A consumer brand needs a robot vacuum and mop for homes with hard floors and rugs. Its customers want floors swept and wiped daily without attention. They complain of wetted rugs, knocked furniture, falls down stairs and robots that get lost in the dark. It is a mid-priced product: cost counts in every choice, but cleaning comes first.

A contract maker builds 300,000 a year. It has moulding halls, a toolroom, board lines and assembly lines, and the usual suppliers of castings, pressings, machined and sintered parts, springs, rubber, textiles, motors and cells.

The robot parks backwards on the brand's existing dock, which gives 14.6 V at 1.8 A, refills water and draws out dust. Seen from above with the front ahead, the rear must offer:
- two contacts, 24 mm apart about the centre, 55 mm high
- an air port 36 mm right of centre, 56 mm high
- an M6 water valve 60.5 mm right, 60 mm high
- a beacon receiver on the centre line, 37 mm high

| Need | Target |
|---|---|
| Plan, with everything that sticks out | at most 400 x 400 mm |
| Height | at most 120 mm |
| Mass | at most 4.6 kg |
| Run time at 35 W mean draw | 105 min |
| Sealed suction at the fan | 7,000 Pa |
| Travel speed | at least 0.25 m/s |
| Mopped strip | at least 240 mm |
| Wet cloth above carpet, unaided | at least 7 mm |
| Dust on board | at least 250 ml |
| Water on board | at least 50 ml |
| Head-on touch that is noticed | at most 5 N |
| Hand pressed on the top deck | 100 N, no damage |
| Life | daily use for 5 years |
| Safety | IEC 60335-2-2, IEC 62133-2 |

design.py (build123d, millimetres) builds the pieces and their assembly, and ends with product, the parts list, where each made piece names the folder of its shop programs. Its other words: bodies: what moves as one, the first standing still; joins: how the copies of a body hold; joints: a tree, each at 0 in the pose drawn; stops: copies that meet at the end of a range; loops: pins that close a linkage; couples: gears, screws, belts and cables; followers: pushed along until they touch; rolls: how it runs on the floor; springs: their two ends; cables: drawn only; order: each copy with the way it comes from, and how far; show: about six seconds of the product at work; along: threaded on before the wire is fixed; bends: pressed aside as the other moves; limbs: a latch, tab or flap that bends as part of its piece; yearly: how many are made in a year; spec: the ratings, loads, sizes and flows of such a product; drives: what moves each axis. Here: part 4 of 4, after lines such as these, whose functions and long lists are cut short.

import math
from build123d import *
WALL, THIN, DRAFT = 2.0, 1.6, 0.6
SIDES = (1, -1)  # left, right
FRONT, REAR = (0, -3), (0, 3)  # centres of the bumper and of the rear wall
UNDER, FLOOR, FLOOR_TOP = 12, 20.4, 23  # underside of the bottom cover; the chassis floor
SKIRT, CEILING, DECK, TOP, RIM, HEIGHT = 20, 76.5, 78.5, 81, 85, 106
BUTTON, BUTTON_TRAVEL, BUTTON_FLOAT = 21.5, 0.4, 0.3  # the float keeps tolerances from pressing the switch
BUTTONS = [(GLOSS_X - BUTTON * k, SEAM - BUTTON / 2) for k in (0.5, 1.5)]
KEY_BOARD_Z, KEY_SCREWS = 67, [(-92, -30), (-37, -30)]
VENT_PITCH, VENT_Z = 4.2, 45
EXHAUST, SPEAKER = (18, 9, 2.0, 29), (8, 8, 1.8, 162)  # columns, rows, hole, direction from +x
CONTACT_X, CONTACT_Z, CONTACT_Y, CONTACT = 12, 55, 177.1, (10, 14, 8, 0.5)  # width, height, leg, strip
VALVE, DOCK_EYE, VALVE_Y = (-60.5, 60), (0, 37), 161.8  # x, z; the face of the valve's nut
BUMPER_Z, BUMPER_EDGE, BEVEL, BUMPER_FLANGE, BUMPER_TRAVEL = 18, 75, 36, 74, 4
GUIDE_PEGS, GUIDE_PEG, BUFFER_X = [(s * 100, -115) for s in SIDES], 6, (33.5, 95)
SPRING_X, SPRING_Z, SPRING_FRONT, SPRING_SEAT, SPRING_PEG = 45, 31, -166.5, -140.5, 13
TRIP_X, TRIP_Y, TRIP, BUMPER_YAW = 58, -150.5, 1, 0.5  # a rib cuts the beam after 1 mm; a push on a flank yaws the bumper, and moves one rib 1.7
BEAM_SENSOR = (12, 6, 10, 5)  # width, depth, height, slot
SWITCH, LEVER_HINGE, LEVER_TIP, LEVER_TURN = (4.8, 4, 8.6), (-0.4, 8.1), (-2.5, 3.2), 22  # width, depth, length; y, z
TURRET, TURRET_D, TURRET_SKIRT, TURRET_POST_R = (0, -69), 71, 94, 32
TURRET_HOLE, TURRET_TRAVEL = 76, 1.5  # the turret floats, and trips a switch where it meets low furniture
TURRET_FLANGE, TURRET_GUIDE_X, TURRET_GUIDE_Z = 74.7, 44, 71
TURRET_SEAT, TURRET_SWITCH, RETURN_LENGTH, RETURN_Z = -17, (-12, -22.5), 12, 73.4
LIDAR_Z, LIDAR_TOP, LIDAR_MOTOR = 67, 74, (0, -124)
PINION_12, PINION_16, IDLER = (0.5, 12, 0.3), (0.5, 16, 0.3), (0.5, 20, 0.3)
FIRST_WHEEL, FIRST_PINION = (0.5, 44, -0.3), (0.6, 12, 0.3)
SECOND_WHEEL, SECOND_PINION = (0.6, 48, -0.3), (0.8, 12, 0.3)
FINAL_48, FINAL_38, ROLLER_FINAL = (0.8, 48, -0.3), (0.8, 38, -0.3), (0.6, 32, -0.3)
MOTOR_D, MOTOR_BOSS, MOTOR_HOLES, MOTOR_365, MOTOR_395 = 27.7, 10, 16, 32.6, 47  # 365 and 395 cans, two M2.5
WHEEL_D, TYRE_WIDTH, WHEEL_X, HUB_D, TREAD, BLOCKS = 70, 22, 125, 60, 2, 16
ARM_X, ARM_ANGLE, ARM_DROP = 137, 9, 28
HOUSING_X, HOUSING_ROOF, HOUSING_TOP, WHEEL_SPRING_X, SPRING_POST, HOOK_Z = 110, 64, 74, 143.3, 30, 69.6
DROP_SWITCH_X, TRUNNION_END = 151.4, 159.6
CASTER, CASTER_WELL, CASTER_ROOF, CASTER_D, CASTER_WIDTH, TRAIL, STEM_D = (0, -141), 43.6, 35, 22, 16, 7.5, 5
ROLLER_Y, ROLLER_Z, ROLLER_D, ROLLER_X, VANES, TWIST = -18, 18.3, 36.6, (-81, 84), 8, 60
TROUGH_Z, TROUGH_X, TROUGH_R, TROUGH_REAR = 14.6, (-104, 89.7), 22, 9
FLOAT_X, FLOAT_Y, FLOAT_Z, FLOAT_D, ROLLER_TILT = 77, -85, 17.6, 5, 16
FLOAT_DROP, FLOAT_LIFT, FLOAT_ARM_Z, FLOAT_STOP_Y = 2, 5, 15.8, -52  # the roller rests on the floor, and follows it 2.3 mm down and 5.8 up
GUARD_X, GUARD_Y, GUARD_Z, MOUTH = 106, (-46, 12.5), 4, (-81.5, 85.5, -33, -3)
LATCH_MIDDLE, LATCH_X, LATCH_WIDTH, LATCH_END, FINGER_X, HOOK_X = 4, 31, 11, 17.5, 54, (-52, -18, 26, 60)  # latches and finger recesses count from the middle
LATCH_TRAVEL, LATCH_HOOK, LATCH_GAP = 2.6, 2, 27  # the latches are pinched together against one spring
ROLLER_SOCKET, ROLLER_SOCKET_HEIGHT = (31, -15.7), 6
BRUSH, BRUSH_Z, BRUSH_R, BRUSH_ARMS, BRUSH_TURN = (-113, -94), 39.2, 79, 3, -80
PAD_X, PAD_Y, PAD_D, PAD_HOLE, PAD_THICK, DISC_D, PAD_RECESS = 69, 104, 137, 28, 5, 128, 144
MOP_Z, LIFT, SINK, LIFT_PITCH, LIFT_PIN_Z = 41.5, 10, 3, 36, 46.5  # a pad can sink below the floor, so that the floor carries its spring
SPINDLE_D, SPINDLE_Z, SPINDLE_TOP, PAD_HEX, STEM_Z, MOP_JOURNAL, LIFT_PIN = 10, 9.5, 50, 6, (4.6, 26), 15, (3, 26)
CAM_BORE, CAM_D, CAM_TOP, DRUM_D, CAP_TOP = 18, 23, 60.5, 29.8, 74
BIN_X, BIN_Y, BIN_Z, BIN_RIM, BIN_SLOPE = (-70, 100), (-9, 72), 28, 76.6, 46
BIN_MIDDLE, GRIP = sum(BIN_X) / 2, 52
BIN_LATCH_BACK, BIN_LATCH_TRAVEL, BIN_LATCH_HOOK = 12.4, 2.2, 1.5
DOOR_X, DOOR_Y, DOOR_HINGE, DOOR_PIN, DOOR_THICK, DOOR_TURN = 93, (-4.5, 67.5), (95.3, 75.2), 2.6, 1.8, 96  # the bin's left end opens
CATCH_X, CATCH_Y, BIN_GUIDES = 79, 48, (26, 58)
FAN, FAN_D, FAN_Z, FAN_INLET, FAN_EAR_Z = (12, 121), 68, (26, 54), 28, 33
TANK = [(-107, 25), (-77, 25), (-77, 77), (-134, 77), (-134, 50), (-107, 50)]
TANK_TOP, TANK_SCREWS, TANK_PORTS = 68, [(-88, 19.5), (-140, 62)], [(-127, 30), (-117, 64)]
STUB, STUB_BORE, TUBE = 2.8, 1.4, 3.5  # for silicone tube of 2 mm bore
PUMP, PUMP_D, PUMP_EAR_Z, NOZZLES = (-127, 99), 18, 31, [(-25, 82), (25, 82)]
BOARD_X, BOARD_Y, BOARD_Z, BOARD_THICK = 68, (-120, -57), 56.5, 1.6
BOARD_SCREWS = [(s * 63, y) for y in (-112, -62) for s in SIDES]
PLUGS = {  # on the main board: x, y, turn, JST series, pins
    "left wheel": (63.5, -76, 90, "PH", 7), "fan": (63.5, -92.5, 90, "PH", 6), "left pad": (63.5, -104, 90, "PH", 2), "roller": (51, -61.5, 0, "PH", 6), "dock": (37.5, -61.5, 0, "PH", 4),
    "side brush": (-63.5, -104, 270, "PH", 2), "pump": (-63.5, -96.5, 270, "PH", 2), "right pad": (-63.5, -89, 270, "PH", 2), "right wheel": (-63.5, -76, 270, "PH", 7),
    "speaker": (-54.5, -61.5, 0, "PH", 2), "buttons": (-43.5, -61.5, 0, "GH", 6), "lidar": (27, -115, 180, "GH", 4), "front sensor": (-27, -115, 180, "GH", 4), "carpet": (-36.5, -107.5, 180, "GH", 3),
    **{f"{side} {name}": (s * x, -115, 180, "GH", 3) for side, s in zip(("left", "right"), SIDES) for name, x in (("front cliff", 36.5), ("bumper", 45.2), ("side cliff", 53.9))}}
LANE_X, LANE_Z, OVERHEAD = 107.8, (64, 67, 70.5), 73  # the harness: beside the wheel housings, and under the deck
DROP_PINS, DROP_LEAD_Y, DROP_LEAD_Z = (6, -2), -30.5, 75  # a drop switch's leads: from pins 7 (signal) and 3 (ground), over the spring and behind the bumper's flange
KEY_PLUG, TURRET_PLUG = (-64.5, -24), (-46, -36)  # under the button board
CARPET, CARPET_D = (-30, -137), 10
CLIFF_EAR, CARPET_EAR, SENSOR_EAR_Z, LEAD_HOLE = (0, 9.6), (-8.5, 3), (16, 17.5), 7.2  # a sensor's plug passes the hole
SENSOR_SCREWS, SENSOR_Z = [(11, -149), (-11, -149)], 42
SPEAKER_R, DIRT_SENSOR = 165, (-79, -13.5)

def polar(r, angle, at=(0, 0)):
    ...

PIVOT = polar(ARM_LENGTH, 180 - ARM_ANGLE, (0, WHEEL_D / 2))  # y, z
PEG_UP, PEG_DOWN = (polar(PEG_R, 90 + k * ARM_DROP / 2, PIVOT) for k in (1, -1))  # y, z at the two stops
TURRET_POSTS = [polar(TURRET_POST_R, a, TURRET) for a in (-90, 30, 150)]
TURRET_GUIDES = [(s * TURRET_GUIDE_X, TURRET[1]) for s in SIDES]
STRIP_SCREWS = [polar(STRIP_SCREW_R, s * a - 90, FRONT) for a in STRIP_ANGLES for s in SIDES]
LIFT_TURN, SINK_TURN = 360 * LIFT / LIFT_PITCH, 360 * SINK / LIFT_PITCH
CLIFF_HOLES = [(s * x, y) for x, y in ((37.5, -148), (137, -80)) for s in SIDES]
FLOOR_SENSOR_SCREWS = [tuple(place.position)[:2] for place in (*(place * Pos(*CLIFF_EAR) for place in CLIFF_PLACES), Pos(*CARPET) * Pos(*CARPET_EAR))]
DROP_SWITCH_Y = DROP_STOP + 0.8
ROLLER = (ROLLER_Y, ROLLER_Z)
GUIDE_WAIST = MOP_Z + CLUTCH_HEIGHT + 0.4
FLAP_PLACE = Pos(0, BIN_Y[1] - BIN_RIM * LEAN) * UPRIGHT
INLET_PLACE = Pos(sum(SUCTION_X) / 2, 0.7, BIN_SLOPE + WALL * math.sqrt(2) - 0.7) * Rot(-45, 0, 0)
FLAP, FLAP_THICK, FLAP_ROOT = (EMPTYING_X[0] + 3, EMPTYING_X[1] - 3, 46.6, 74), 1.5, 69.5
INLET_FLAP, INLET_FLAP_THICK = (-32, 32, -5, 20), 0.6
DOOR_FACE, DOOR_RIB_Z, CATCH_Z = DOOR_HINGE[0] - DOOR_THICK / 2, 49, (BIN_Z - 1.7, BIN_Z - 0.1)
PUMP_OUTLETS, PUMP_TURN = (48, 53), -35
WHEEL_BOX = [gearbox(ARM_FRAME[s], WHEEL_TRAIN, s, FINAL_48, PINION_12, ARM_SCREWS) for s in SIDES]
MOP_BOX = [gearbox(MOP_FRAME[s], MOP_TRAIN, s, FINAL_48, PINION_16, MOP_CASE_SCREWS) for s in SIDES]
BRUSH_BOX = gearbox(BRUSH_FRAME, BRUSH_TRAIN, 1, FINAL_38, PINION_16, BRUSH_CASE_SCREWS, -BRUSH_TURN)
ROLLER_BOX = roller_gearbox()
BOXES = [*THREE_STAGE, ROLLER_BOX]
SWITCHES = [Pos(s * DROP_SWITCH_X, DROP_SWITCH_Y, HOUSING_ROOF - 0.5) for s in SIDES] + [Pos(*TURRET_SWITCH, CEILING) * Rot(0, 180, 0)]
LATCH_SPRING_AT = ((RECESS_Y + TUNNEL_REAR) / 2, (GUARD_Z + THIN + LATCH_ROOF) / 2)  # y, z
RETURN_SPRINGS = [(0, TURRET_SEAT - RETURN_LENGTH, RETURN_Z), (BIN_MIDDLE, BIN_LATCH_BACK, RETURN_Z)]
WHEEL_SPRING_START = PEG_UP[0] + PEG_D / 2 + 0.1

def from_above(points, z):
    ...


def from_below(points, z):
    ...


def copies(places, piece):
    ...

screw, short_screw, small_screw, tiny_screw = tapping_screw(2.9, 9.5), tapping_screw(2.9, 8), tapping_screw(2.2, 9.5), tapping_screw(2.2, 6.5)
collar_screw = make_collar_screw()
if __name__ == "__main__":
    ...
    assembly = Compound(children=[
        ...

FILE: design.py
        *copies(from_above(BOARD_SCREWS, BOARD_Z + BOARD_THICK), short_screw),  # Board screw
        *copies(from_above(SENSOR_SCREWS, SENSOR_Z + 1.5), short_screw),  # Sensor screw
        *copies(from_below(STRIP_SCREWS, UNDER + 3.4), small_screw),  # Strip screw
        *copies(from_below(TURRET_POSTS, RIM - WALL), small_screw),  # Turret screw
        *copies(from_below([BRUSH], 6.4), small_screw),  # Brush screw
        *copies(from_below(KEY_SCREWS, KEY_BOARD_Z), tiny_screw),  # Button board screw
        *copies(from_below(FLOOR_SENSOR_SCREWS, SENSOR_EAR_Z[0]), tiny_screw),  # Floor sensor screw
        *copies(from_below(TURRET_GUIDES, TURRET_GUIDE_Z), collar_screw),  # Turret guide screw
    ])


# ---- The product
WHITE, BLACK, GREY, GREEN, LIME, NATURAL = "#f1f1ee plastic", "black plastic", "#b4b7ba plastic", "#1f8a4c plastic", "#a8d858 plastic", "#ece8dc plastic"
ACETAL = "acetal (POM)"
UP, DOWN, TO_LEFT, TO_RIGHT, TO_FRONT, TO_REAR = [0, 0, 1], [0, 0, -1], [1, 0, 0], [-1, 0, 0], [0, -1, 0], [0, 1, 0]
HANDS = [(1, "left", "Left", 1), (2, "right", "Right", -1)]


def made(material, finish, *names, **more):
    return {name: {"folder": name.lower().replace(" ", "_"), "material": material, "finish": finish, **more} for name in names}


def bought(what, *names, **more):
    return {name: {"bought": what, **more} for name in names}


def bought_motor(what, name, grams):
    threads = [{"male": False, "d": 2.5, "pitch": 0.45, "from": [0, s * MOTOR_HOLES / 2, 0], "to": [0, s * MOTOR_HOLES / 2, -4]} for s in SIDES]
    return bought(what, name, finish="zinc steel", material="steel", grams=grams[0], threads=threads) | bought(what, f"{name} rotor", finish="brass", material="steel", grams=grams[1])


def some(name, *numbers):
    return [f"{name}-{n}" for n in numbers]


def every(name, count, first=1):
    return some(name, *range(first, first + count))


def at(place, x=0, y=0, z=0):
    return [round(v, 3) for v in (place * Pos(x, y, z)).position]


def put(names, way=None, travel=20, **more):
    return {"put": [names] if isinstance(names, str) else names, **({"from": way, "travel": travel} if way else {}), **more}


def group(name, *steps):
    return {"group": name, "steps": list(steps)}


def hinge(name, on, where, axis, **more):
    return {"name": name, "type": "hinge", "on": on, "moves": name, "at": list(where), "axis": axis, **more}


def slide(name, on, where, axis, travel, **more):
    return {"name": name, "type": "slide", "on": on, "moves": name, "at": list(where), "axis": axis, "range": [0, travel], **more}


def box_screws(k):
    """The cover screws of the k-th gear case."""
    return every("Gear case screw", len(BOXES[k - 1]["cover screws"]), 1 + sum(len(box["cover screws"]) for box in BOXES[:k - 1]))


def box_fittings(k):
    return every("Gear pin", 2, 2 * k - 1) + every("Motor screw", 2, 2 * k - 1) + box_screws(k)


def box_steps(k, case, motor_name, n, outward, final, cover):
    """Building a three-stage gear case; outward is the way in which its cover faces."""
    inward = [-v for v in outward]
    return [put(case), put([f"{motor_name}-{n}", f"{motor_name} rotor-{n}"], inward, 40), put(every("Motor screw", 2, 2 * k - 1), outward), put(every("Gear pin", 2, 2 * k - 1), outward),
            put(f"First gear-{k}", outward), put(final, outward, 40), put(f"Second gear-{k}", outward), put(cover, outward, 30), put(box_screws(k), outward)]


def box_joints(name, on, box, axis):
    return [hinge(f"{name} {part}", on, at(box[key], z=4), axis) for part, key in (("second gear", "second"), ("first gear", "first"), ("rotor", "rotor"))]


def box_couples(name, k, final_copy, final, rotor_copy, pinion):
    return [{"follows": f"{name} second gear", "drive": name, "ratio": -final[1] / SECOND_PINION[1], "between": [f"Second gear-{k}", final_copy]},
            {"follows": f"{name} first gear", "drive": f"{name} second gear", "ratio": -SECOND_WHEEL[1] / FIRST_PINION[1], "between": [f"First gear-{k}", f"Second gear-{k}"]},
            {"follows": f"{name} rotor", "drive": f"{name} first gear", "ratio": -FIRST_WHEEL[1] / pinion[1], "between": [rotor_copy, f"First gear-{k}"]}]


def box_bodies(name, k, rotor_copy):
    return {f"{name} second gear": [f"Second gear-{k}"], f"{name} first gear": [f"First gear-{k}"], f"{name} rotor": [rotor_copy]}


pieces = (
    made("PC-ABS V0", WHITE, "Chassis") | made("PC-ABS", WHITE, "Bumper", "Bumper strip", "Turret cap", "Turret base")
    | made("ABS", WHITE, "Bottom cover", "Upper shell", "Rear panel", "Pad disc") | made("ABS", WHITE, "Deck panel", set=True) | made("ABS", "#e6e6e3 plastic", "Lid") | made("ABS", "#fafafa plastic", "Gloss panel", set=True)
    | made("PC", "#fafafa plastic", "Button") | made("PC", "#1c1514 plastic", "Sensor window") | made("PC", "#dcdcd8 plastic", "Cover plug")
    | made("ABS", BLACK, "Left wheel housing", "Right wheel housing", "Fan duct", "Emptying duct", "Exhaust duct", "Roller core")
    | made("PA6-GF30", BLACK, "Left mop case", "Right mop case", "Left mop cover", "Right mop cover", "Brush case", "Brush cover")
    | made("PA6-GF30", BLACK, "Left wheel arm", "Right wheel arm", "Left arm cover", "Right arm cover", "Wheel hub", "Caster fork", "Lift guide")
    | made("PA6", BLACK, "Caster wheel") | made("TPU", "black rubber", "Tyre")
    | made("PA6", NATURAL, "First gear") | made(ACETAL, NATURAL, "Second gear", "Idler gear", "Roller gear")
    | made(ACETAL, NATURAL, "Wheel gear", "Brush gear", "Left mop gear", "Right mop gear", "Lift cap")
    | made("ABS", GREY, "Roller housing", "Roller guard", "Latch cover") | made("PA6-GF30", GREY, "Roller gear case", "Roller gear cover") | made(ACETAL, GREY, "Roller drive end", "Roller idle end") | made("PA6", GREY, "Roller cap")
    | made("TPE", "#1f7a50 rubber", "Roller sleeve") | made(ACETAL, LIME, "Left guard latch", "Right guard latch", "Bin latch") | made("PA6", GREEN, "Brush hub")
    | made("ABS", "#3a3c3e plastic", "Dust bin", "Bin cover", "Bin door") | made("PP", NATURAL, "Water tank", "Tank base")
    | made("rubber EPDM", "black rubber", "Duct bellows", "Emptying flap", "Inlet flap", "Squeegee")
    | made("foam", "black foam", "Bin seal", "Door seal", "Fan seal", "Exhaust seal", "Battery pad") | made("fabric", "#8c8d89 fabric", "Mop pad")
    | made("cold-heading steel C10C", "steel", "Wheel axle") | made("cold-heading steel C10C", "zinc steel", "Caster stem")
    | made("stainless steel 303", "stainless steel", "Mop spindle") | made("stainless steel 430", "stainless steel", "Pad stem")
    | made("phosphor bronze", "nickel", "Charging contact", flexible=True) | made("spring steel", "steel", "Wheel spring", "Bumper spring", "Mop spring", "Latch spring", "Return spring")
    | made("spring steel", "steel", "Clutch spring", flexible=True) | made("FR4", "green", "Main board", "Button board")
    | bought_motor("RS-365 brushed DC motor 12 V 4800 rpm 7 mNm with magnetic encoder, suppression capacitors and 12-tooth pinion", "Wheel motor", (42, 22))
    | bought_motor("RS-365 brushed DC motor 12 V 9000 rpm 6 mNm with suppression capacitors and 16-tooth pinion", "Tool motor", (38, 22))
    | bought_motor("RS-395 brushed DC motor 12 V 9500 rpm 12 mNm with suppression capacitors and 16-tooth pinion", "Roller motor", (66, 36))
    | bought("brushless blower motor and fan 12 V 45 W 7000 Pa with driver and speed encoder", "Suction fan", finish=BLACK, material="PA6-GF30", grams=110)
    | bought("brushless blower motor and fan 12 V 45 W 7000 Pa with driver and speed encoder", "Fan impeller", finish=GREY, material="PA6-GF30", grams=45)
    | bought("triangulating lidar 5 V 2 W with belt motor and encoder", "Lidar", finish=BLACK, material="ABS", grams=105)
    | bought("triangulating lidar 5 V 2 W with belt motor and encoder", "Lidar head", finish="#d2d2d0 plastic", material="ABS", grams=65)
    | bought("LiFePO4 battery pack 12.8 V 5 Ah 64 Wh with protection board and thermistor", "Battery", finish="#2a5ca8 plastic", material="cells", grams=600)
    | bought("three-way blade connector 15 A", "Pack connector", finish=BLACK, material="PBT-GF30", grams=3)
    | bought("JST PH six-way wire-to-wire socket", "Roller socket", finish=NATURAL, material="PA6", grams=0.4)
    | bought("two-channel peristaltic water pump 12 V 1.5 W", "Water pump", finish=GREY, material="ABS", grams=32)
    | bought("bulkhead check valve M6 for 2 mm tube", "Refill valve", finish=GREY, material=ACETAL, grams=0.6, threads=[{"male": True, "d": 6, "pitch": 1, "from": [0, VALVE_Y + WALL, 0], "to": [0, VALVE_Y - 5, 0]}])
    | bought("pleated filter 96 x 42 x 14 with a foam edge", "Filter", finish="white paper", material="paper", grams=16)
    | bought("infrared cliff sensor 3.3 V", "Cliff sensor", finish="#2b2b2e plastic", material="PC", grams=3)
    | bought("ultrasonic carpet sensor 3.3 V", "Carpet sensor", finish=GREY, material="aluminium", grams=2)
    | bought("slotted photo-interrupter 3.3 V with logic output", "Bumper sensor", finish=BLACK, material="PC", grams=0.7)
    | bought("infrared obstacle and homing sensor 3.3 V", "Front sensor", finish=BLACK, material="PC", grams=9)
    | bought("infrared receiver for the dock's beacon 3.3 V", "Dock sensor", finish="#1c1514 plastic", material="PC", grams=1)
    | bought("piezo disc dirt sensor", "Dirt sensor", finish="brass", material="brass", grams=0.5)
    | bought("speaker 28 mm 8 ohm 1 W", "Speaker", finish=BLACK, material="steel", grams=6)
    | bought("microswitch with hinged lever 30 V 0.1 A", "Microswitch", finish=BLACK, material="PBT-GF30", grams=0.4)
    | bought("microswitch with hinged lever 30 V 0.1 A", "Microswitch lever", finish="stainless steel", material="stainless spring steel 301", grams=0.035)
    | bought("tactile switch 6 x 6 x 5", "Push switch", "Push switch stem", finish=BLACK, material="PA6", grams=0.15)
    | bought("nylon bristle tuft", "Bristle tuft", finish=BLACK, material="nylon bristles", grams=0.4, flexible=True)
    | bought("hook-and-loop tape, die-cut ring", "Hook tape", "Loop tape", finish="#e8e8e4 fabric", material="fabric", grams=3)
    | bought("rubber grommet 4.5 x 9 for a 6.5 hole", "Fan grommet", finish="black rubber", material="rubber EPDM", grams=0.2)
    | bought("sintered bronze bush ISO 2795 6x9x6", "Axle bush", finish="bronze", material="sintered bronze", grams=1.5)
    | bought("sintered bronze bush ISO 2795 7x10x8", "Brush bush", finish="bronze", material="sintered bronze", grams=2.2)
    | bought("sintered bronze bush 5x8x12", "Caster bush", finish="bronze", material="sintered bronze", grams=2.5)
    | bought("sintered bronze bush 2x4x8", "Idler bush", finish="bronze", material="sintered bronze", grams=0.5)
    | bought("round wire snap ring for a 5 mm shaft", "Grip ring", finish="steel", material="spring steel", grams=0.017, flexible=True)
    | bought("steel pin 3x24 with a knurled end", "Caster axle", finish="steel", material="steel", grams=1.3)
    | bought("ISO4035 M6", "Valve nut") | bought("ISO2338 2x20", "Roller pin")
    | bought("BEARING 6801", "Roller bearing inner", "Roller bearing outer") | bought("BEARING 6802", "Mop bearing inner", "Mop bearing outer")
    | bought("MAGNET 6x2", "Seat magnet", "Lid magnet") | bought("MAGNET 6x3", "Pad magnet")
    | bought("ISO2338 2x14", "Gear pin") | bought("ISO2338 3x26", "Lift pin") | bought("ISO7045 M2.5x5", "Motor screw")  # with a locking patch
    | bought("TAPPING 2.9x9.5", "Shell screw", "Cover screw", "Wheel housing screw", "Mop drive screw", "Brush drive screw", "Roller drive screw", "Tank screw", "Pump screw", "Lidar screw")
    | bought("TAPPING 2.9x8", "Board screw", "Sensor screw") | bought("TAPPING 2.2x9.5", "Gear case screw", "Strip screw", "Turret screw", "Brush screw")
    | bought("TAPPING 2.2x6.5", "Button board screw", "Floor sensor screw")
    | bought("thread-forming collar screw 2.2x6.5", "Fan screw", "Turret guide screw", finish="zinc steel", material="steel", grams=0.35,
             threads=[{"male": True, "d": 2.2, "pitch": -0.8, "from": [0, 0, 0], "to": [0, 0, -6.5]}]))

TRIPS = {"left drop switch": ("Left wheel arm-1", TO_LEFT), "right drop switch": ("Right wheel arm-1", TO_LEFT), "turret switch": ("Turret base-1", TO_RIGHT)}
bodies = {
    "chassis": ["Chassis-1"],
    "bumper": ["Bumper-1", "Bumper strip-1", "Sensor window-1", *every("Strip screw", 6)],
    "turret": ["Turret cap-1", "Turret base-1", *every("Turret screw", 3)],
    "lid": ["Lid-1", *every("Lid magnet", 3)],
    "bin": ["Dust bin-1", "Bin cover-1", "Filter-1", "Emptying flap-1", "Inlet flap-1", "Return spring-2"], "bin latch": ["Bin latch-1"], "bin door": ["Bin door-1", "Door seal-1"],
    "caster swivel": ["Caster fork-1", "Caster stem-1", "Caster axle-1", "Grip ring-1"], "caster wheel": ["Caster wheel-1"],
    "roller float": ["Roller housing-1", "Roller guard-1", "Latch cover-1", "Squeegee-1", "Roller gear case-1", "Roller gear cover-1", "Roller motor-1", "Roller bearing outer-1", "Roller cap-1", "Duct bellows-1",
                     "Dirt sensor-1", "Roller socket-1", "Latch spring-1", *every("Roller drive screw", 2), *box_fittings(6)],
    "roller": ["Roller sleeve-1", "Roller core-1", *every("Roller pin", 2), "Roller drive end-1", "Roller idle end-1", "Roller gear-1", "Roller bearing inner-1"],
    "roller first gear": ["First gear-6"], "roller idler": ["Idler gear-1", "Idler bush-1"], "roller rotor": ["Roller motor rotor-1"],
    "side brush": ["Brush gear-1", "Brush hub-1", "Brush screw-1", *every("Bristle tuft", BRUSH_ARMS)], **box_bodies("side brush", 5, "Tool motor rotor-3"),
    "lidar": ["Lidar head-1"], "fan": ["Fan impeller-1"],
    "home button": ["Button-1", "Push switch stem-1"], "power button": ["Button-2", "Push switch stem-2"], **{name: [f"Microswitch lever-{n}"] for n, name in enumerate(TRIPS, 1)}}

CATCH_TURN, LID_LIFT, BIN_LIFT = 8, 250, 70
joints = [
    {"name": "bumper", "type": "turn-slide", "on": "chassis", "moves": "bumper", "at": [0, GUIDE_PEGS[0][1], BUMPER_FLANGE], "axis": TO_REAR, "about": UP,
     "range": {"slide": [0, BUMPER_TRAVEL], "turn": [-BUMPER_YAW, BUMPER_YAW]}, "after": {"bumper.slide": BUMPER_TRAVEL / 2}},
    slide("turret", "chassis", (*TURRET, TURRET_FLANGE), TO_REAR, TURRET_TRAVEL),
    slide("lid", "chassis", (0, 70, TOP), UP, LID_LIFT, loose=True),
    slide("bin", "chassis", (BIN_MIDDLE, sum(BIN_Y) / 2, BIN_RIM), UP, BIN_LIFT, comes_out=True, after={"lid": LID_LIFT, "bin latch": BIN_LATCH_TRAVEL}, holds_by=["Bin latch-1", "Upper shell-1"]),
    slide("bin latch", "bin", (BIN_MIDDLE, 0, RETURN_Z), TO_REAR, BIN_LATCH_TRAVEL),
    hinge("bin door", "bin", (DOOR_HINGE[0], sum(DOOR_Y) / 2, DOOR_HINGE[1]), TO_FRONT, range=[0, DOOR_TURN], holds_by=["Bin door-1", "Dust bin-1"],
          after={"lid": LID_LIFT, "bin latch": BIN_LATCH_TRAVEL, "bin": BIN_LIFT, "door catch": CATCH_TURN}),
    hinge("caster swivel", "chassis", (*CASTER, CASTER_ROOF + 5), UP),
    hinge("caster wheel", "caster swivel", (CASTER[0], CASTER[1] + TRAIL, CASTER_D / 2), TO_LEFT),
    hinge("roller float", "chassis", (0, FLOAT_Y, FLOAT_Z), TO_LEFT, range=[-FLOAT_DROP, FLOAT_LIFT], lifted=True, holds_by="load"),
    hinge("roller", "roller float", (0, *ROLLER), TO_LEFT),
    *[hinge(name, "roller float", at(ROLLER_BOX[key], z=z), TO_LEFT) for name, key, z in (("roller first gear", "first", 4), ("roller idler", "idler", 4), ("roller rotor", "rotor", 0))],
    hinge("side brush", "chassis", (*BRUSH, FLOOR), UP), *box_joints("side brush", "chassis", BRUSH_BOX, UP),
    hinge("lidar", "chassis", (*TURRET, LIDAR_Z + 5), UP), hinge("fan", "chassis", (*FAN, FAN_Z[0] + 6), UP),
    *[slide(name, "chassis", (*BUTTONS[n], DECK), DOWN, BUTTON_TRAVEL, holds_by=[f"Push switch-{n + 1}", f"Push switch stem-{n + 1}"]) for n, name in enumerate(("home button", "power button"))],
    *[hinge(name, "chassis", at(SWITCHES[n - 1], 0, *LEVER_HINGE), axis, range=[0, LEVER_TURN], holds_by=[f"Microswitch-{n}", f"Microswitch lever-{n}"]) for n, (name, (_, axis)) in enumerate(TRIPS.items(), 1)]]

couples = [
    {"follows": "roller first gear", "drive": "roller", "ratio": -ROLLER_FINAL[1] / FIRST_PINION[1], "between": ["First gear-6", "Roller gear-1"]},
    {"follows": "roller idler", "drive": "roller first gear", "ratio": -FIRST_WHEEL[1] / IDLER[1], "between": ["Idler gear-1", "First gear-6"]},
    {"follows": "roller rotor", "drive": "roller idler", "ratio": -IDLER[1] / PINION_16[1], "between": ["Roller motor rotor-1", "Idler gear-1"]},
    *box_couples("side brush", 5, "Brush gear-1", FINAL_38, "Tool motor rotor-3", PINION_16)]

drives = [
    {"joint": "roller", "by": ["Roller motor-1", "Roller motor rotor-1"], "rated": 0.07, "peak": 0.25, "speed": 7800},
    {"joint": "side brush", "by": ["Tool motor-3", "Tool motor rotor-3"], "rated": 0.05, "peak": 0.3, "speed": 1080},
    {"joint": "lidar", "by": ["Lidar-1", "Lidar head-1"], "rated": 0.004, "peak": 0.012, "speed": 2160},
    {"joint": "fan", "by": ["Suction fan-1", "Fan impeller-1"], "rated": 0.009, "peak": 0.02, "speed": 210000}]  # 35,000 rpm give the 54 mm impeller its 7000 Pa

stops = [{"joint": joint, "at": end, "between": pair} for joint, end, pair in (
    ("bumper.slide", 0, ["Bumper-1", "Upper shell-1"]), ("bumper.slide", BUMPER_TRAVEL, ["Bumper-1", "Chassis-1"]),
    ("turret", 0, ["Turret base-1", "Upper shell-1"]), ("turret", TURRET_TRAVEL, ["Turret base-1", "Upper shell-1"]),
    ("bin", 0, ["Dust bin-1", "Chassis-1"]), ("bin latch", 0, ["Bin latch-1", "Dust bin-1"]), ("bin latch", BIN_LATCH_TRAVEL, ["Bin latch-1", "Bin cover-1"]),
    ("roller float", -FLOAT_DROP, ["Roller housing-1", "Bottom cover-1"]), ("roller float", FLOAT_LIFT, ["Roller housing-1", "Chassis-1"]))]

(x, y, z), (latch_x, latch_y, _) = RETURN_SPRINGS
springs = [{"copy": "Return spring-1", "from": ["turret", [x, y, z]], "to": ["chassis", [x, y + RETURN_LENGTH, z]]},
           {"copy": "Return spring-2", "from": ["bin latch", [latch_x, latch_y, z]], "to": ["bin", [latch_x, latch_y + RETURN_LENGTH, z]]},
           {"copy": "Latch spring-1", "from": ["right guard latch", [LATCH_MIDDLE - LATCH_GAP / 2, *LATCH_SPRING_AT]], "to": ["left guard latch", [LATCH_MIDDLE + LATCH_GAP / 2, *LATCH_SPRING_AT]]}]
bends, loops = [["Duct bellows-1", "Dust bin-1"]], []
followers = [{"joint": name, "between": [f"Microswitch lever-{n}", pusher], "toward": -1} for n, (name, (pusher, _)) in enumerate(TRIPS.items(), 1)]

# The robot's fan opens the inlet flap and holds the other shut; the dock's suction opens both
limbs = [{"name": "inlet flap", "of": "Inlet flap-1", "box": [[INLET_FLAP[0] - 1, 0, -1], [INLET_FLAP[1] + 1, INLET_FLAP[3] + 1, 2]], "at": at(INLET_PLACE, z=INLET_FLAP_THICK / 2), "axis": TO_LEFT, "range": [0, 60]},
         {"name": "emptying flap", "of": "Emptying flap-1", "box": [[FLAP[0] - 1, FLAP[2] - 1, -1], [FLAP[1] + 1, FLAP_ROOT, 3]], "at": at(FLAP_PLACE, FLAP[0], FLAP_ROOT, FLAP_THICK / 2), "axis": TO_LEFT, "range": [0, 70]},
         {"name": "door catch", "of": "Bin door-1", "box": [[CATCH_X - 4, CATCH_Y - 7, CATCH_Z[0] - 1], [DOOR_FACE - 0.5, CATCH_Y + 7, BIN_Z]], "at": [DOOR_FACE - 0.5, CATCH_Y, sum(CATCH_Z) / 2], "axis": TO_FRONT, "range": [0, CATCH_TURN]}]

joins = [
    ["Deck panel-1", "Upper shell-1", "stake"], ["Gloss panel-1", "Upper shell-1", "stake"], *[[name, "Upper shell-1", "weld"] for name in ("Rear panel-1", "Fan duct-1", "Emptying duct-1", "Exhaust duct-1")],
    ["Sensor window-1", "Bumper-1", "glue"], ["Dock sensor-1", "Rear panel-1", "glue"], ["Speaker-1", "Chassis-1", "glue"], ["Water tank-1", "Tank base-1", "weld"], ["Cover plug-1", "Bottom cover-1", "glue"],
    ["Bin seal-1", "Chassis-1", "glue"], ["Fan seal-1", "Suction fan-1", "glue"], ["Exhaust seal-1", "Exhaust duct-1", "glue"], ["Door seal-1", "Bin door-1", "glue"], ["Battery pad-1", "Chassis-1", "glue"],
    ["Bin cover-1", "Dust bin-1", "weld"], ["Filter-1", "Dust bin-1", "press"], ["Emptying flap-1", "Dust bin-1", "glue"], ["Inlet flap-1", "Dust bin-1", "glue"],  # each flap along its top edge only
    ["Caster stem-1", "Caster fork-1", "press"], ["Caster axle-1", "Caster fork-1", "press"], ["Caster bush-1", "Chassis-1", "press"], ["Grip ring-1", "Caster stem-1", "snap"],
    ["Roller sleeve-1", "Roller core-1", "press"], ["Roller drive end-1", "Roller core-1", "press"], ["Roller idle end-1", "Roller core-1", "press"],
    ["Roller bearing outer-1", "Roller gear case-1", "press"], ["Roller bearing inner-1", "Roller gear-1", "press"], ["Idler bush-1", "Idler gear-1", "press"], ["Brush bush-1", "Brush cover-1", "press"],
    *[[name, "Roller housing-1", "glue"] for name in ("Duct bellows-1", "Dirt sensor-1", "Roller socket-1")], ["Squeegee-1", "Roller guard-1", "glue"], ["Latch cover-1", "Roller guard-1", "weld"],
    *[[name, "Rear panel-1", "clamp"] for name in every("Charging contact", 2)], *[[name, "Suction fan-1", "snap"] for name in every("Fan grommet", 3)],
    *[[name, "Upper shell-1", "glue"] for name in (*every("Seat magnet", 3), "Microswitch-3")], *[[name, "Lid-1", "glue"] for name in every("Lid magnet", 3)],
    *[[name, "Brush hub-1", "glue"] for name in every("Bristle tuft", BRUSH_ARMS)], *[[name, "Chassis-1", "glue"] for name in every("Bumper sensor", 2)],
    *[[name, "Button board-1", "solder"] for name in every("Push switch", 2)], ["Pack connector-1", "Main board-1", "solder"],
    *[[name, case, "press"] for k, case in enumerate(["Left wheel arm-1", "Right wheel arm-1", "Left mop case-1", "Right mop case-1", "Brush case-1", "Roller gear case-1"]) for name in every("Gear pin", 2, 2 * k + 1)]]

modules = []
for n, side, Side, s in HANDS:
    arm, wheel, spin, lift, clutch, latch, out, inward = f"{side} arm", f"{side} wheel", f"{side} pad", f"{side} pad lift", f"{side} lift guide", f"{side} guard latch", [s, 0, 0], [-s, 0, 0]
    arm_copy, arm_cover, housing, latch_copy = f"{Side} wheel arm-1", f"{Side} arm cover-1", f"{Side} wheel housing-1", f"{Side} guard latch-1"
    mop_case, mop_cover, mop_gear = f"{Side} mop case-1", f"{Side} mop cover-1", f"{Side} mop gear-1"
    inner_bush, outer_bush = every("Axle bush", 2, 2 * n - 1)
    gear, axle, hub, tyre, spindle, pin, stem, pad_disc, hooks, backing, cloth, pad_magnet, cap, guide, wrap, inner, outer = (f"{name}-{n}" for name in (
        "Wheel gear", "Wheel axle", "Wheel hub", "Tyre", "Mop spindle", "Lift pin", "Pad stem", "Pad disc", "Hook tape", "Loop tape", "Mop pad", "Pad magnet", "Lift cap", "Lift guide", "Clutch spring",
        "Mop bearing inner", "Mop bearing outer"))
    pad_axis, lift_range = (s * PAD_X, PAD_Y), sorted([-s * SINK_TURN, s * LIFT_TURN])
    bodies |= {arm: [arm_copy, arm_cover, inner_bush, outer_bush, f"Wheel motor-{n}", *box_fittings(n)], wheel: [gear, axle, hub, tyre], **box_bodies(wheel, n, f"Wheel motor rotor-{n}"), latch: [latch_copy],
               spin: [mop_gear, cap, inner], lift: [spindle, pin, pad_magnet, stem, pad_disc, hooks, backing, cloth], clutch: [guide], **box_bodies(spin, n + 2, f"Tool motor rotor-{n}")}
    joints += [hinge(arm, "chassis", (s * ARM_X, *PIVOT), TO_RIGHT, range=[0, ARM_DROP], lifted=True), hinge(wheel, arm, (s * ARM_X, 0, WHEEL_D / 2), TO_LEFT), *box_joints(wheel, arm, WHEEL_BOX[n - 1], TO_LEFT),
               slide(latch, "roller float", (LATCH_MIDDLE + s * LATCH_GAP / 2, *LATCH_SPRING_AT), inward, LATCH_TRAVEL),
               hinge(spin, "chassis", (*pad_axis, MOP_Z - 15), UP), *box_joints(spin, "chassis", MOP_BOX[n - 1], UP), hinge(clutch, spin, (*pad_axis, GUIDE_WAIST), UP, range=lift_range, lifted=True),
               # Run forward, the clutch spring opens, and the walls at the ramps' feet drive both ends of the pin, which floats on them with 1 N of friction.
               # Run backward, the spring holds the guide, and the pin climbs in its grooves until the motor's current marks the stop.
               # The pads lift with the robot on the floor; only their sinking needs it lifted
               {"name": lift, "type": "screw", "on": spin, "moves": lift, "at": [*pad_axis, LIFT_PIN_Z], "axis": UP, "pitch": s * LIFT_PITCH, "range": lift_range, "lifted": True}]
    loops += [{"between": [clutch, lift], "type": "slot", "at": [s * (PAD_X + LIFT_PIN[1] / 2 - 0.7), PAD_Y, LIFT_PIN_Z], "axis": TO_LEFT, "along": UP}]
    couples += box_couples(wheel, n, gear, FINAL_48, f"Wheel motor rotor-{n}", PINION_12) + box_couples(spin, n + 2, mop_gear, FINAL_48, f"Tool motor rotor-{n}", PINION_16)
    drives += [{"joint": wheel, "by": [f"Wheel motor-{n}", f"Wheel motor rotor-{n}"], "rated": 0.32, "peak": 1.0, "speed": 490},
               {"joint": spin, "by": [f"Tool motor-{n}", f"Tool motor rotor-{n}"], "rated": 0.2, "peak": 0.6, "speed": 1200}]
    stops += [{"joint": joint, "at": end, "between": pair} for joint, ends, pair in (
        (arm, (0, ARM_DROP), [arm_copy, housing]), (lift, (-s * SINK_TURN, s * LIFT_TURN), [pin, mop_gear]), (latch, (0, LATCH_TRAVEL), [latch_copy, "Roller guard-1"])) for end in ends]
    springs += [{"copy": f"Bumper spring-{n}", "from": ["chassis", [s * SPRING_X, SPRING_SEAT, SPRING_Z]], "to": ["bumper", [s * SPRING_X, SPRING_FRONT, SPRING_Z]]},
                {"copy": f"Wheel spring-{n}", "from": [arm, [s * WHEEL_SPRING_X, WHEEL_SPRING_START, PEG_UP[1]]], "to": ["chassis", [s * WHEEL_SPRING_X, SPRING_POST, PEG_UP[1]]]},
                {"copy": f"Mop spring-{n}", "from": [lift, [*pad_axis, SPINDLE_TOP]], "to": [spin, [*pad_axis, CAP_TOP - THIN]]}]
    bends += [[wrap, guide]]
    joins += [[inner_bush, arm_copy, "press"], [outer_bush, arm_cover, "press"], [gear, axle, "press"], [hub, axle, "press"], [tyre, hub, "overmould"], [f"Microswitch-{n}", housing, "glue"],
              [outer, mop_cover, "press"], [inner, mop_gear, "press"], [cap, mop_gear, "weld"], [pin, spindle, "press"], [pad_magnet, spindle, "glue"],
              [stem, pad_magnet, "magnet"], [pad_disc, stem, "overmould"], [hooks, pad_disc, "glue"], [backing, cloth, "sew"]]
    modules += [
        group(f"{side} arm body", put(arm_copy), put(inner_bush, inward)), group(f"{side} arm lid", put(arm_cover), put(outer_bush, inward)),
        group(f"{side} axle", put(axle), put(gear, out)), group(f"{side} tyre", put(hub), put(tyre, inward, 25)),
        group(f"{side} arm", *box_steps(n, f"@{side} arm body", "Wheel motor", n, out, f"@{side} axle", f"@{side} arm lid"), put(f"@{side} tyre", inward, 25)),
        group(f"{side} wheel module", put(housing), put([f"Microswitch-{n}", f"Microswitch lever-{n}"], UP), put(f"@{side} arm", DOWN, 60), put(f"Wheel spring-{n}", UP)),
        group(f"{side} mop lid", put(mop_cover), put([inner, outer], UP)),
        group(f"{side} spindle", put(spindle), put(pad_magnet, DOWN), put(pin, out, 25)), group(f"{side} clutch", put(guide), put(wrap, DOWN, 10)),
        group(f"{side} mop drive", *box_steps(n + 2, mop_case, "Tool motor", n, DOWN, mop_gear, f"@{side} mop lid"), put(f"@{side} clutch", UP, 35), put(f"@{side} spindle", UP, 55),
              put(f"Mop spring-{n}", UP, 25), put(cap, UP, 35)),
        group(f"{side} cloth", put(cloth), put(backing, UP)), group(f"{side} pad", put(stem), put(pad_disc, DOWN), put(hooks, DOWN), put(f"@{side} cloth", DOWN))]

order = [
    *modules,
    group("caster", put("Caster fork-1"), put("Caster stem-1", UP), put("Grip ring-1", UP, 10), put("Caster wheel-1", DOWN), put("Caster axle-1", TO_LEFT, 35)),
    group("brush lid", put("Brush cover-1"), put("Brush bush-1", UP)),
    group("brush drive", *box_steps(5, "Brush case-1", "Tool motor", 3, DOWN, "Brush gear-1", "@brush lid")),
    group("brush", put("Brush hub-1"), put(every("Bristle tuft", BRUSH_ARMS), DOWN)),
    group("idler", put("Idler gear-1"), put("Idler bush-1", TO_RIGHT)),
    group("roller drive", put("Roller gear case-1"), put(["Roller motor-1", "Roller motor rotor-1"], TO_RIGHT), put(every("Motor screw", 2, 11), TO_LEFT), put(every("Gear pin", 2, 11), TO_LEFT),
          put(["Roller bearing inner-1", "Roller bearing outer-1"], TO_LEFT), put("Roller gear-1", TO_LEFT), put("First gear-6", TO_LEFT), put("@idler", TO_LEFT), put("Roller gear cover-1", TO_LEFT), put(box_screws(6), TO_LEFT)),
    group("roller", put("Roller core-1"), put("Roller drive end-1", TO_LEFT), put("Roller idle end-1", TO_RIGHT), put(every("Roller pin", 2), [0, *polar(1, ROLLER_TILT - 90)], 25),
          put("Roller sleeve-1", TO_LEFT, 180), put("Roller cap-1", TO_RIGHT)),
    group("guard", put("Roller guard-1"), put("Squeegee-1", DOWN), put(["Left guard latch-1", "Right guard latch-1"], UP), put("Latch spring-1", UP), put("Latch cover-1", UP)),
    group("roller module", put("Roller housing-1"), put("@roller drive", TO_LEFT, 55), put(every("Roller drive screw", 2), TO_LEFT),
          put("@roller", turn={"at": [TROUGH_X[1] - 1, *ROLLER], "axis": TO_FRONT, "angle": 6}, path=[[-4, 0, -0.5], [-4, 0, -4], [0, 0, -30]]),
          put("@guard", turn={"at": [0, GUARD_Y[0] + 1.8, TROUGH_Z], "axis": TO_RIGHT, "angle": 4}, path=[[0, -1.3, 0], [0, 0, -20]]),
          put("Duct bellows-1", [0, 1, 1]), put(["Dirt sensor-1", "Roller socket-1"], UP)),
    group("tank", put("Tank base-1"), put("Water tank-1", UP)),
    group("fan", put(["Suction fan-1", "Fan impeller-1"]), put(every("Fan grommet", 3), DOWN, 10), put("Fan seal-1", UP)),
    group("main board", put("Main board-1"), put("Pack connector-1", DOWN)),
    group("bumper", put("Bumper-1"), put("Sensor window-1", TO_REAR)),
    group("rear panel", put("Rear panel-1"), put(every("Charging contact", 2), TO_REAR), put("Refill valve-1", TO_REAR), put("Valve nut-1", TO_FRONT), put("Dock sensor-1", TO_FRONT)),
    group("button board", put("Button board-1"), put(["Push switch-1", "Push switch stem-1"], UP), put(["Push switch-2", "Push switch stem-2"], UP)),
    group("turret", put("Turret base-1"), put("Turret cap-1", UP), put(every("Turret screw", 3), DOWN), put("Return spring-1", UP)),
    group("exhaust duct", put("Exhaust duct-1"), put("Exhaust seal-1", TO_RIGHT)),
    group("upper shell", put("Upper shell-1"), put(["Deck panel-1", "Gloss panel-1"], UP), put("@rear panel", path=[[0, -4.2, 0], [0, 0, -60]]), put(["Fan duct-1", "Emptying duct-1", "@exhaust duct"], DOWN, 60),
          put(every("Seat magnet", 3), UP), put("@turret", DOWN, 90), put(every("Turret guide screw", 2), DOWN), put(["Microswitch-3", "Microswitch lever-3"], DOWN),
          put("Button-1", DOWN), put("Button-2", DOWN), put("@button board", DOWN), put(every("Button board screw", 2), DOWN)),
    group("bottom cover", put("Bottom cover-1"), put("Cover plug-1", DOWN)),
    group("bin cover", put("Bin cover-1"), put("Return spring-2", TO_FRONT, 40), put("Bin latch-1", TO_FRONT, 30)),
    group("bin door", put("Bin door-1"), put("Door seal-1", TO_RIGHT)),
    group("bin", put("Dust bin-1"), put("Inlet flap-1", UP, 50), put("@bin door", turn={"at": [DOOR_HINGE[0], 0, DOOR_HINGE[1]], "axis": TO_FRONT, "angle": 45}, path=[[0, 0, 45]]), put("@bin cover", UP, 40),
          put("Emptying flap-1", TO_REAR), put("Filter-1", TO_REAR)),
    group("lid", put("Lid-1"), put(every("Lid magnet", 3), DOWN)),
    put("Chassis-1"), put("Battery pad-1", DOWN, 40), put("Caster bush-1", DOWN, 30), put([*every("Cliff sensor", 4), "Carpet sensor-1"], DOWN), put(every("Floor sensor screw", 5), DOWN),
    put(["@left wheel module", "@right wheel module"], UP, 80), put(every("Wheel housing screw", 6), UP, 60),
    put("@brush drive", UP, 70), put(every("Brush drive screw", 3), UP, 40), put(["@left mop drive", "@right mop drive"], UP, 70), put(every("Mop drive screw", 6), UP, 40),
    put("@fan", UP, 55), put(every("Fan screw", 3), UP, 45),
    put("@tank", UP, 55), put(every("Tank screw", 2), UP, 55), put("Water pump-1", UP, 55), put("Pump screw-1", UP, 50), put("Speaker-1", [*polar(1, SPEAKER[3]), 0]),
    put(every("Bumper sensor", 2), UP, 55), put("Front sensor-1", UP, 35), put(every("Sensor screw", 2), UP, 35),
    put("@main board", UP, 35), put(every("Board screw", 4), UP), put(["Lidar-1", "Lidar head-1"], UP, 25), put(every("Lidar screw", 4), UP, 35),
    put(every("Bumper spring", 2), TO_FRONT), put("@bumper", UP, 90), put("@upper shell", UP, 90), put(every("Shell screw", 8), DOWN, 70),
    put("@roller module", DOWN, 70), put("Battery-1", DOWN, 40), put("@bottom cover", DOWN, 25), put(every("Cover screw", 9), DOWN), put("Bumper strip-1", DOWN), put(every("Strip screw", 6), DOWN),
    put("@caster", DOWN, 40), put("@brush", DOWN), put("Brush screw-1", DOWN), put(["@left pad", "@right pad"], DOWN, 30),
    put("Bin seal-1", path=[[0, -4, 0], [0, 0, 50]]), put("@bin", UP, 60), put("@lid", UP, 30)]

RED, DARK, TUBING = "red plastic", "black plastic", "#e4e8e8 rubber"
SOCKET_HEIGHT = {"PH": 6, "GH": 4.2}


def cable(d, finish, *corners, on="chassis", ends_on=None):
    """Straights between the corners, joined by bends of up to five diameters' radius."""
    corners = [Vector(corner) for corner in corners]
    ways = [(b - a).normalized() for a, b in zip(corners, corners[1:])]
    slopes = [0, *(math.tan(math.radians(a.get_angle(b)) / 2) for a, b in zip(ways, ways[1:])), 0]
    radii = [min(5 * d, (b - a).length / (slopes[k] + slopes[k + 1] + 1e-6)) for k, (a, b) in enumerate(zip(corners, corners[1:]))]
    marks = [(corners[0], ways[0])]
    for k in range(1, len(corners) - 1):
        reach = min(radii[k - 1:k + 1]) * slopes[k]
        marks += [(corners[k] - ways[k - 1] * reach, ways[k - 1]), (corners[k] + ways[k] * reach, ways[k])]
    marks = [mark for mark, following in zip(marks, [*marks[1:], (corners[-1],)]) if (mark[0] - following[0]).length > 0.5] + [(corners[-1], ways[-1])]
    through = [[on, [round(v, 2) for v in point], [round(v, 3) for v in way]] for point, way in marks]
    through[-1][0] = ends_on or on
    return {"d": d, "finish": finish, "through": through}


def from_plug(name, z, pin=0):
    """Out of a socket and up to a height; pin counts millimetres along the socket from its middle."""
    x, y, turn, series, _ = PLUGS[name]
    x, y = polar(pin, turn, (x, y))
    return [(x, y, BOARD_Z + BOARD_THICK + SOCKET_HEIGHT[series]), (x, y, z)]


def down_to(point, z):
    return [(point[0], point[1], z), point]


def motor_tabs(box, length):
    return sorted((at(box["motor"], 0, way * 11, -length - 1.1) for way in SIDES), key=lambda tab: tab[1])


# Supply: the battery gives 12.8 V and 8 A straight into the main board, through its blade connector, a 10 A fuse and the main switch.
# The dock's 14.6 V 1.8 A come through the contacts, a diode and a switch; they also feed the controller, and wake a pack that has cut itself off.
# 12.8 V: a DRV8870 bridge that limits and reports the current for each wheel and pad (1.8 A), the roller (3.3 A) and the side brush (1.2 A); a fused switch for the pump; a 5 A fuse for the fan, which has its own driver.
# 5 V 2 A, switched: lidar and speaker amplifier. 3.3 V 2 A: controller, radio, encoders and sensors. Each cable leaves the socket of its name in PLUGS.
# There is no stop button: the power button, a dropped wheel, the bumper, the turret or a cliff stops the drives through the controller.
LOW, MIDDLE, HIGH = LANE_Z
DOCK_FORK, HOUSING_BACK, UNDER_KEYS = (24, 163, 68), ROLLER_Z + TROUGH_R, KEY_BOARD_Z - SOCKET_HEIGHT["GH"]
cables = [
    cable(2.6, DARK, *from_plug("fan", OVERHEAD), (LANE_X, -92.5, HIGH), (LANE_X, 82, HIGH), (84, 82, 50), (51, 82, 50), (*polar(FAN_D / 2, -45, FAN), 50)),
    cable(2, DARK, *from_plug("lidar", 71), (18.3, -115, 71)),
    cable(1.8, DARK, *from_plug("front sensor", 70), *down_to((-18, -158.5, SENSOR_Z + 17), 70)),
    cable(1.5, DARK, *from_plug("carpet", 72), (-34.5, -135, 72), *down_to((*CARPET, UNDER + 5.5), 55)),
    # These lie in loops, so that they are plugged in with the upper shell held up, or the roller module held out
    cable(2.2, DARK, *from_plug("dock", 71.5), (58, -50, 70), (LANE_X, -50, LOW), (LANE_X, 79, LOW), (88, 82, 54), (50, 82, 53.5), (50, 118, 53.5), (42, 128, 62), (39, 150, 60), (-12, 149, 60), (-12, 163, 68), DOCK_FORK),
    cable(2, DARK, *from_plug("buttons", 69), (-43.5, -47, 69), (-43.5, -47, 56), (-95, -40, 53), (-95, -22, 52), *down_to((*KEY_PLUG, UNDER_KEYS), 52)),
    cable(3, DARK, *from_plug("roller", 74), (38, -41, 71), (-20, -41, 58), (-20, -19, 58), *down_to((*ROLLER_SOCKET, HOUSING_BACK + ROLLER_SOCKET_HEIGHT), 58), ends_on="roller float"),
    *[cable(1.3, finish, DOCK_FORK, (s * CONTACT_X, 162, 62), (s * CONTACT_X, CONTACT_Y - CONTACT[2], CONTACT_Z + CONTACT[1] / 2 - 0.2)) for finish, s in ((RED, 1), (DARK, -1))],
    cable(1.5, DARK, DOCK_FORK, (DOCK_EYE[0], 161, 50), (DOCK_EYE[0], 161, DOCK_EYE[1]), (DOCK_EYE[0], 172.7, DOCK_EYE[1]))]
for n, side, _, s in HANDS:
    cables += [
        cable(2.4, DARK, *from_plug(f"{side} wheel", OVERHEAD), (s * 102, -74, OVERHEAD), *down_to((s * 102, PIVOT[0], PIVOT[1] + 9), OVERHEAD), ends_on=f"{side} arm"),
        cable(1.5, DARK, *from_plug(f"{side} front cliff", 69), *down_to((*CLIFF_HOLES[n - 1], UNDER + 5.5), 69)),
        cable(1.5, DARK, *from_plug(f"{side} bumper", 69), *down_to((s * (TRIP_X - 4.2), TRIP_Y + 1, FLOOR_TOP + BEAM_SENSOR[2]), 69)),
        cable(1.5, DARK, *from_plug(f"{side} side cliff", 69), (s * 76, -126, 69), (s * 108, -112, 66), *down_to((*CLIFF_HOLES[n + 1], UNDER + 5.5), 66))]
for k, finish in enumerate((RED, DARK)):  # pairs: one wire to each terminal
    pin, beside = 2 * k - 1, 1.3 * k
    for n, side, _, s in HANDS:
        tab, lane = motor_tabs(MOP_BOX[n - 1], MOTOR_365)[k], s * (LANE_X - 0.6 + beside)
        crossing, terminal = DROP_LEAD_Y - 0.7 * s * pin, s * DROP_SWITCH_X - 1.2 * pin
        cables += [cable(1.2, finish, *from_plug(f"{side} pad", HIGH, pin), (lane, PLUGS[f"{side} pad"][1] + 6 + beside, MIDDLE + 3 * (s < 0)), (lane, 73, MIDDLE + 3 * (s < 0)), (tab[0], 87, tab[2]), tab),
                   cable(0.9, finish, *from_plug(f"{side} wheel", DROP_LEAD_Z, DROP_PINS[k]), (s * 80 + 0.5 * pin, crossing - 19, DROP_LEAD_Z), (s * 120, crossing, DROP_LEAD_Z), (s * WHEEL_SPRING_X, crossing, DROP_LEAD_Z),
                         (terminal, crossing, OVERHEAD - 0.5), (terminal, DROP_SWITCH_Y + 2, OVERHEAD - 0.5))]
    roller_tab, brush_tab, (x, y) = motor_tabs(ROLLER_BOX, MOTOR_395)[k], motor_tabs(BRUSH_BOX, MOTOR_365)[k], ROLLER_SOCKET
    cables += [
        cable(1.4, finish, (x + 3 + 1.5 * pin, y - 2.2, HOUSING_BACK + 2.5), (x + 3 + 1.5 * pin, y - 9, HOUSING_BACK + 2.5), (x + 3 + 1.5 * pin, *roller_tab[1:]), roller_tab, on="roller float"),
        cable(1, finish, (x - 7, y + 1.2 + 0.55 * pin, HOUSING_BACK + 0.6), (DIRT_SENSOR[0] + 4, DIRT_SENSOR[1] + 0.55 * pin, HOUSING_BACK + 0.6), on="roller float"),
        cable(0.9, finish, (TURRET_PLUG[0] + 0.6 * pin, TURRET_PLUG[1], UNDER_KEYS), (TURRET_PLUG[0] + 0.6 * pin, TURRET_PLUG[1], 57.5 + beside), (-28, -26 + pin, 63),
              *down_to((TURRET_SWITCH[0] + 1.2 * pin, TURRET_SWITCH[1] + 2, CEILING - SWITCH[2]), 63.5)),
        cable(1.2, finish, *from_plug("side brush", brush_tab[2], -pin), (-70, brush_tab[1], brush_tab[2]), brush_tab),
        cable(1.2, finish, *from_plug("pump", 72, pin), (-68, -92 + beside, 72), (beside - 105.5, -80 + beside, 70), (beside - 105.5, 68, 70), *down_to((PUMP[0] + 4 * pin, PUMP[1], 62), 70)),
        cable(1.1, finish, *from_plug("speaker", 70, pin), (-72, -50 + beside, 71.5), (beside - 101, -48 + beside, 71.5), (beside - 101, 45 + beside, 71.5),
              *down_to((*polar(SPEAKER_R + 3.5, SPEAKER[3] + 0.6 * pin, REAR), VENT_Z + 14), 70))]
# Water: refill valve to tank, in a loop; tank to pump; pump to the nozzle over each pad
(outlet_x, outlet_z), (inlet_x, inlet_z), barb = *TANK_PORTS, max(y for _, y in TANK) + 5
cables += [
    cable(TUBE, TUBING, (VALVE[0], VALVE_Y - 10, VALVE[1]), (VALVE[0], 123, 58), (-95, 123, 55), (-95, 145, 58), (-73, 145, 61), (-73, 123, 65), (inlet_x, 123, 65), (inlet_x, barb, inlet_z)),
    cable(TUBE, TUBING, (outlet_x, barb, outlet_z), (outlet_x, PUMP[1] - 13, outlet_z)),
    *[cable(TUBE, TUBING, (*polar(13, PUMP_TURN, PUMP), z), (*polar(34, PUMP_TURN, PUMP), z), (-72, 79.4, low), (nozzle[0] - 22, 79.4, low), *down_to((*nozzle, FLOOR_TOP + 5), low))
      for z, low, nozzle in zip(PUMP_OUTLETS, (38.5, 42.3), NOZZLES)]]

TURNS = {"left pad": 1440, "right pad": -1440, "side brush": 1440, "roller": 2880, "lidar": 2160, "fan": 3600}


def running(share, **moves):
    return {name: angle * share for name, angle in TURNS.items()} | moves


product = {
    "name": "Robot vacuum and mop",
    "yearly": 300000,
    "pieces": pieces, "bodies": bodies, "joins": joins, "joints": joints, "stops": stops, "loops": loops, "couples": couples, "drives": drives, "springs": springs, "bends": bends, "followers": followers, "limbs": limbs, "cables": cables, "order": order,
    "rolls": {"along": TO_FRONT, "wheels": [["left wheel", "Tyre-1"], ["right wheel", "Tyre-2"], ["caster wheel", "Caster wheel-1"]]},
    "show": [{"move": running(0.6, roll=330), "seconds": 2.5, "steady": True},
             {"move": {"bumper.slide": BUMPER_TRAVEL}, "seconds": 0.3}, {"move": {"bumper.slide": 0, "roll": 280}, "seconds": 0.5},
             {"move": running(0.7, **{"left pad lift": LIFT_TURN, "right pad lift": -LIFT_TURN, "left pad": 0.6 * TURNS["left pad"] - LIFT_TURN, "right pad": 0.6 * TURNS["right pad"] + LIFT_TURN}), "seconds": 1.2},
             {"move": {name: TURNS[name] for name in ("side brush", "roller", "lidar", "fan")} | {"roll": 480}, "seconds": 1.5, "steady": True}],
    "spec": {"size": [351, 357, HEIGHT], "grams": 4100, "volts": 12.8, "watts": 35, "run_hours": 1.75,
             "flows": [{"of": "air", "bar": 0.07, "in": [BIN_MIDDLE, 2, 33], "out": [*polar(168, EXHAUST[3] - 5, REAR), VENT_Z], "open": {"inlet flap": 60}, "bore": 14},
                       {"of": "air", "bar": 0.07, "in": [-33, 35, 37], "out": [-36, 168, 56], "open": {"emptying flap": 70}, "bore": 14}]},
}
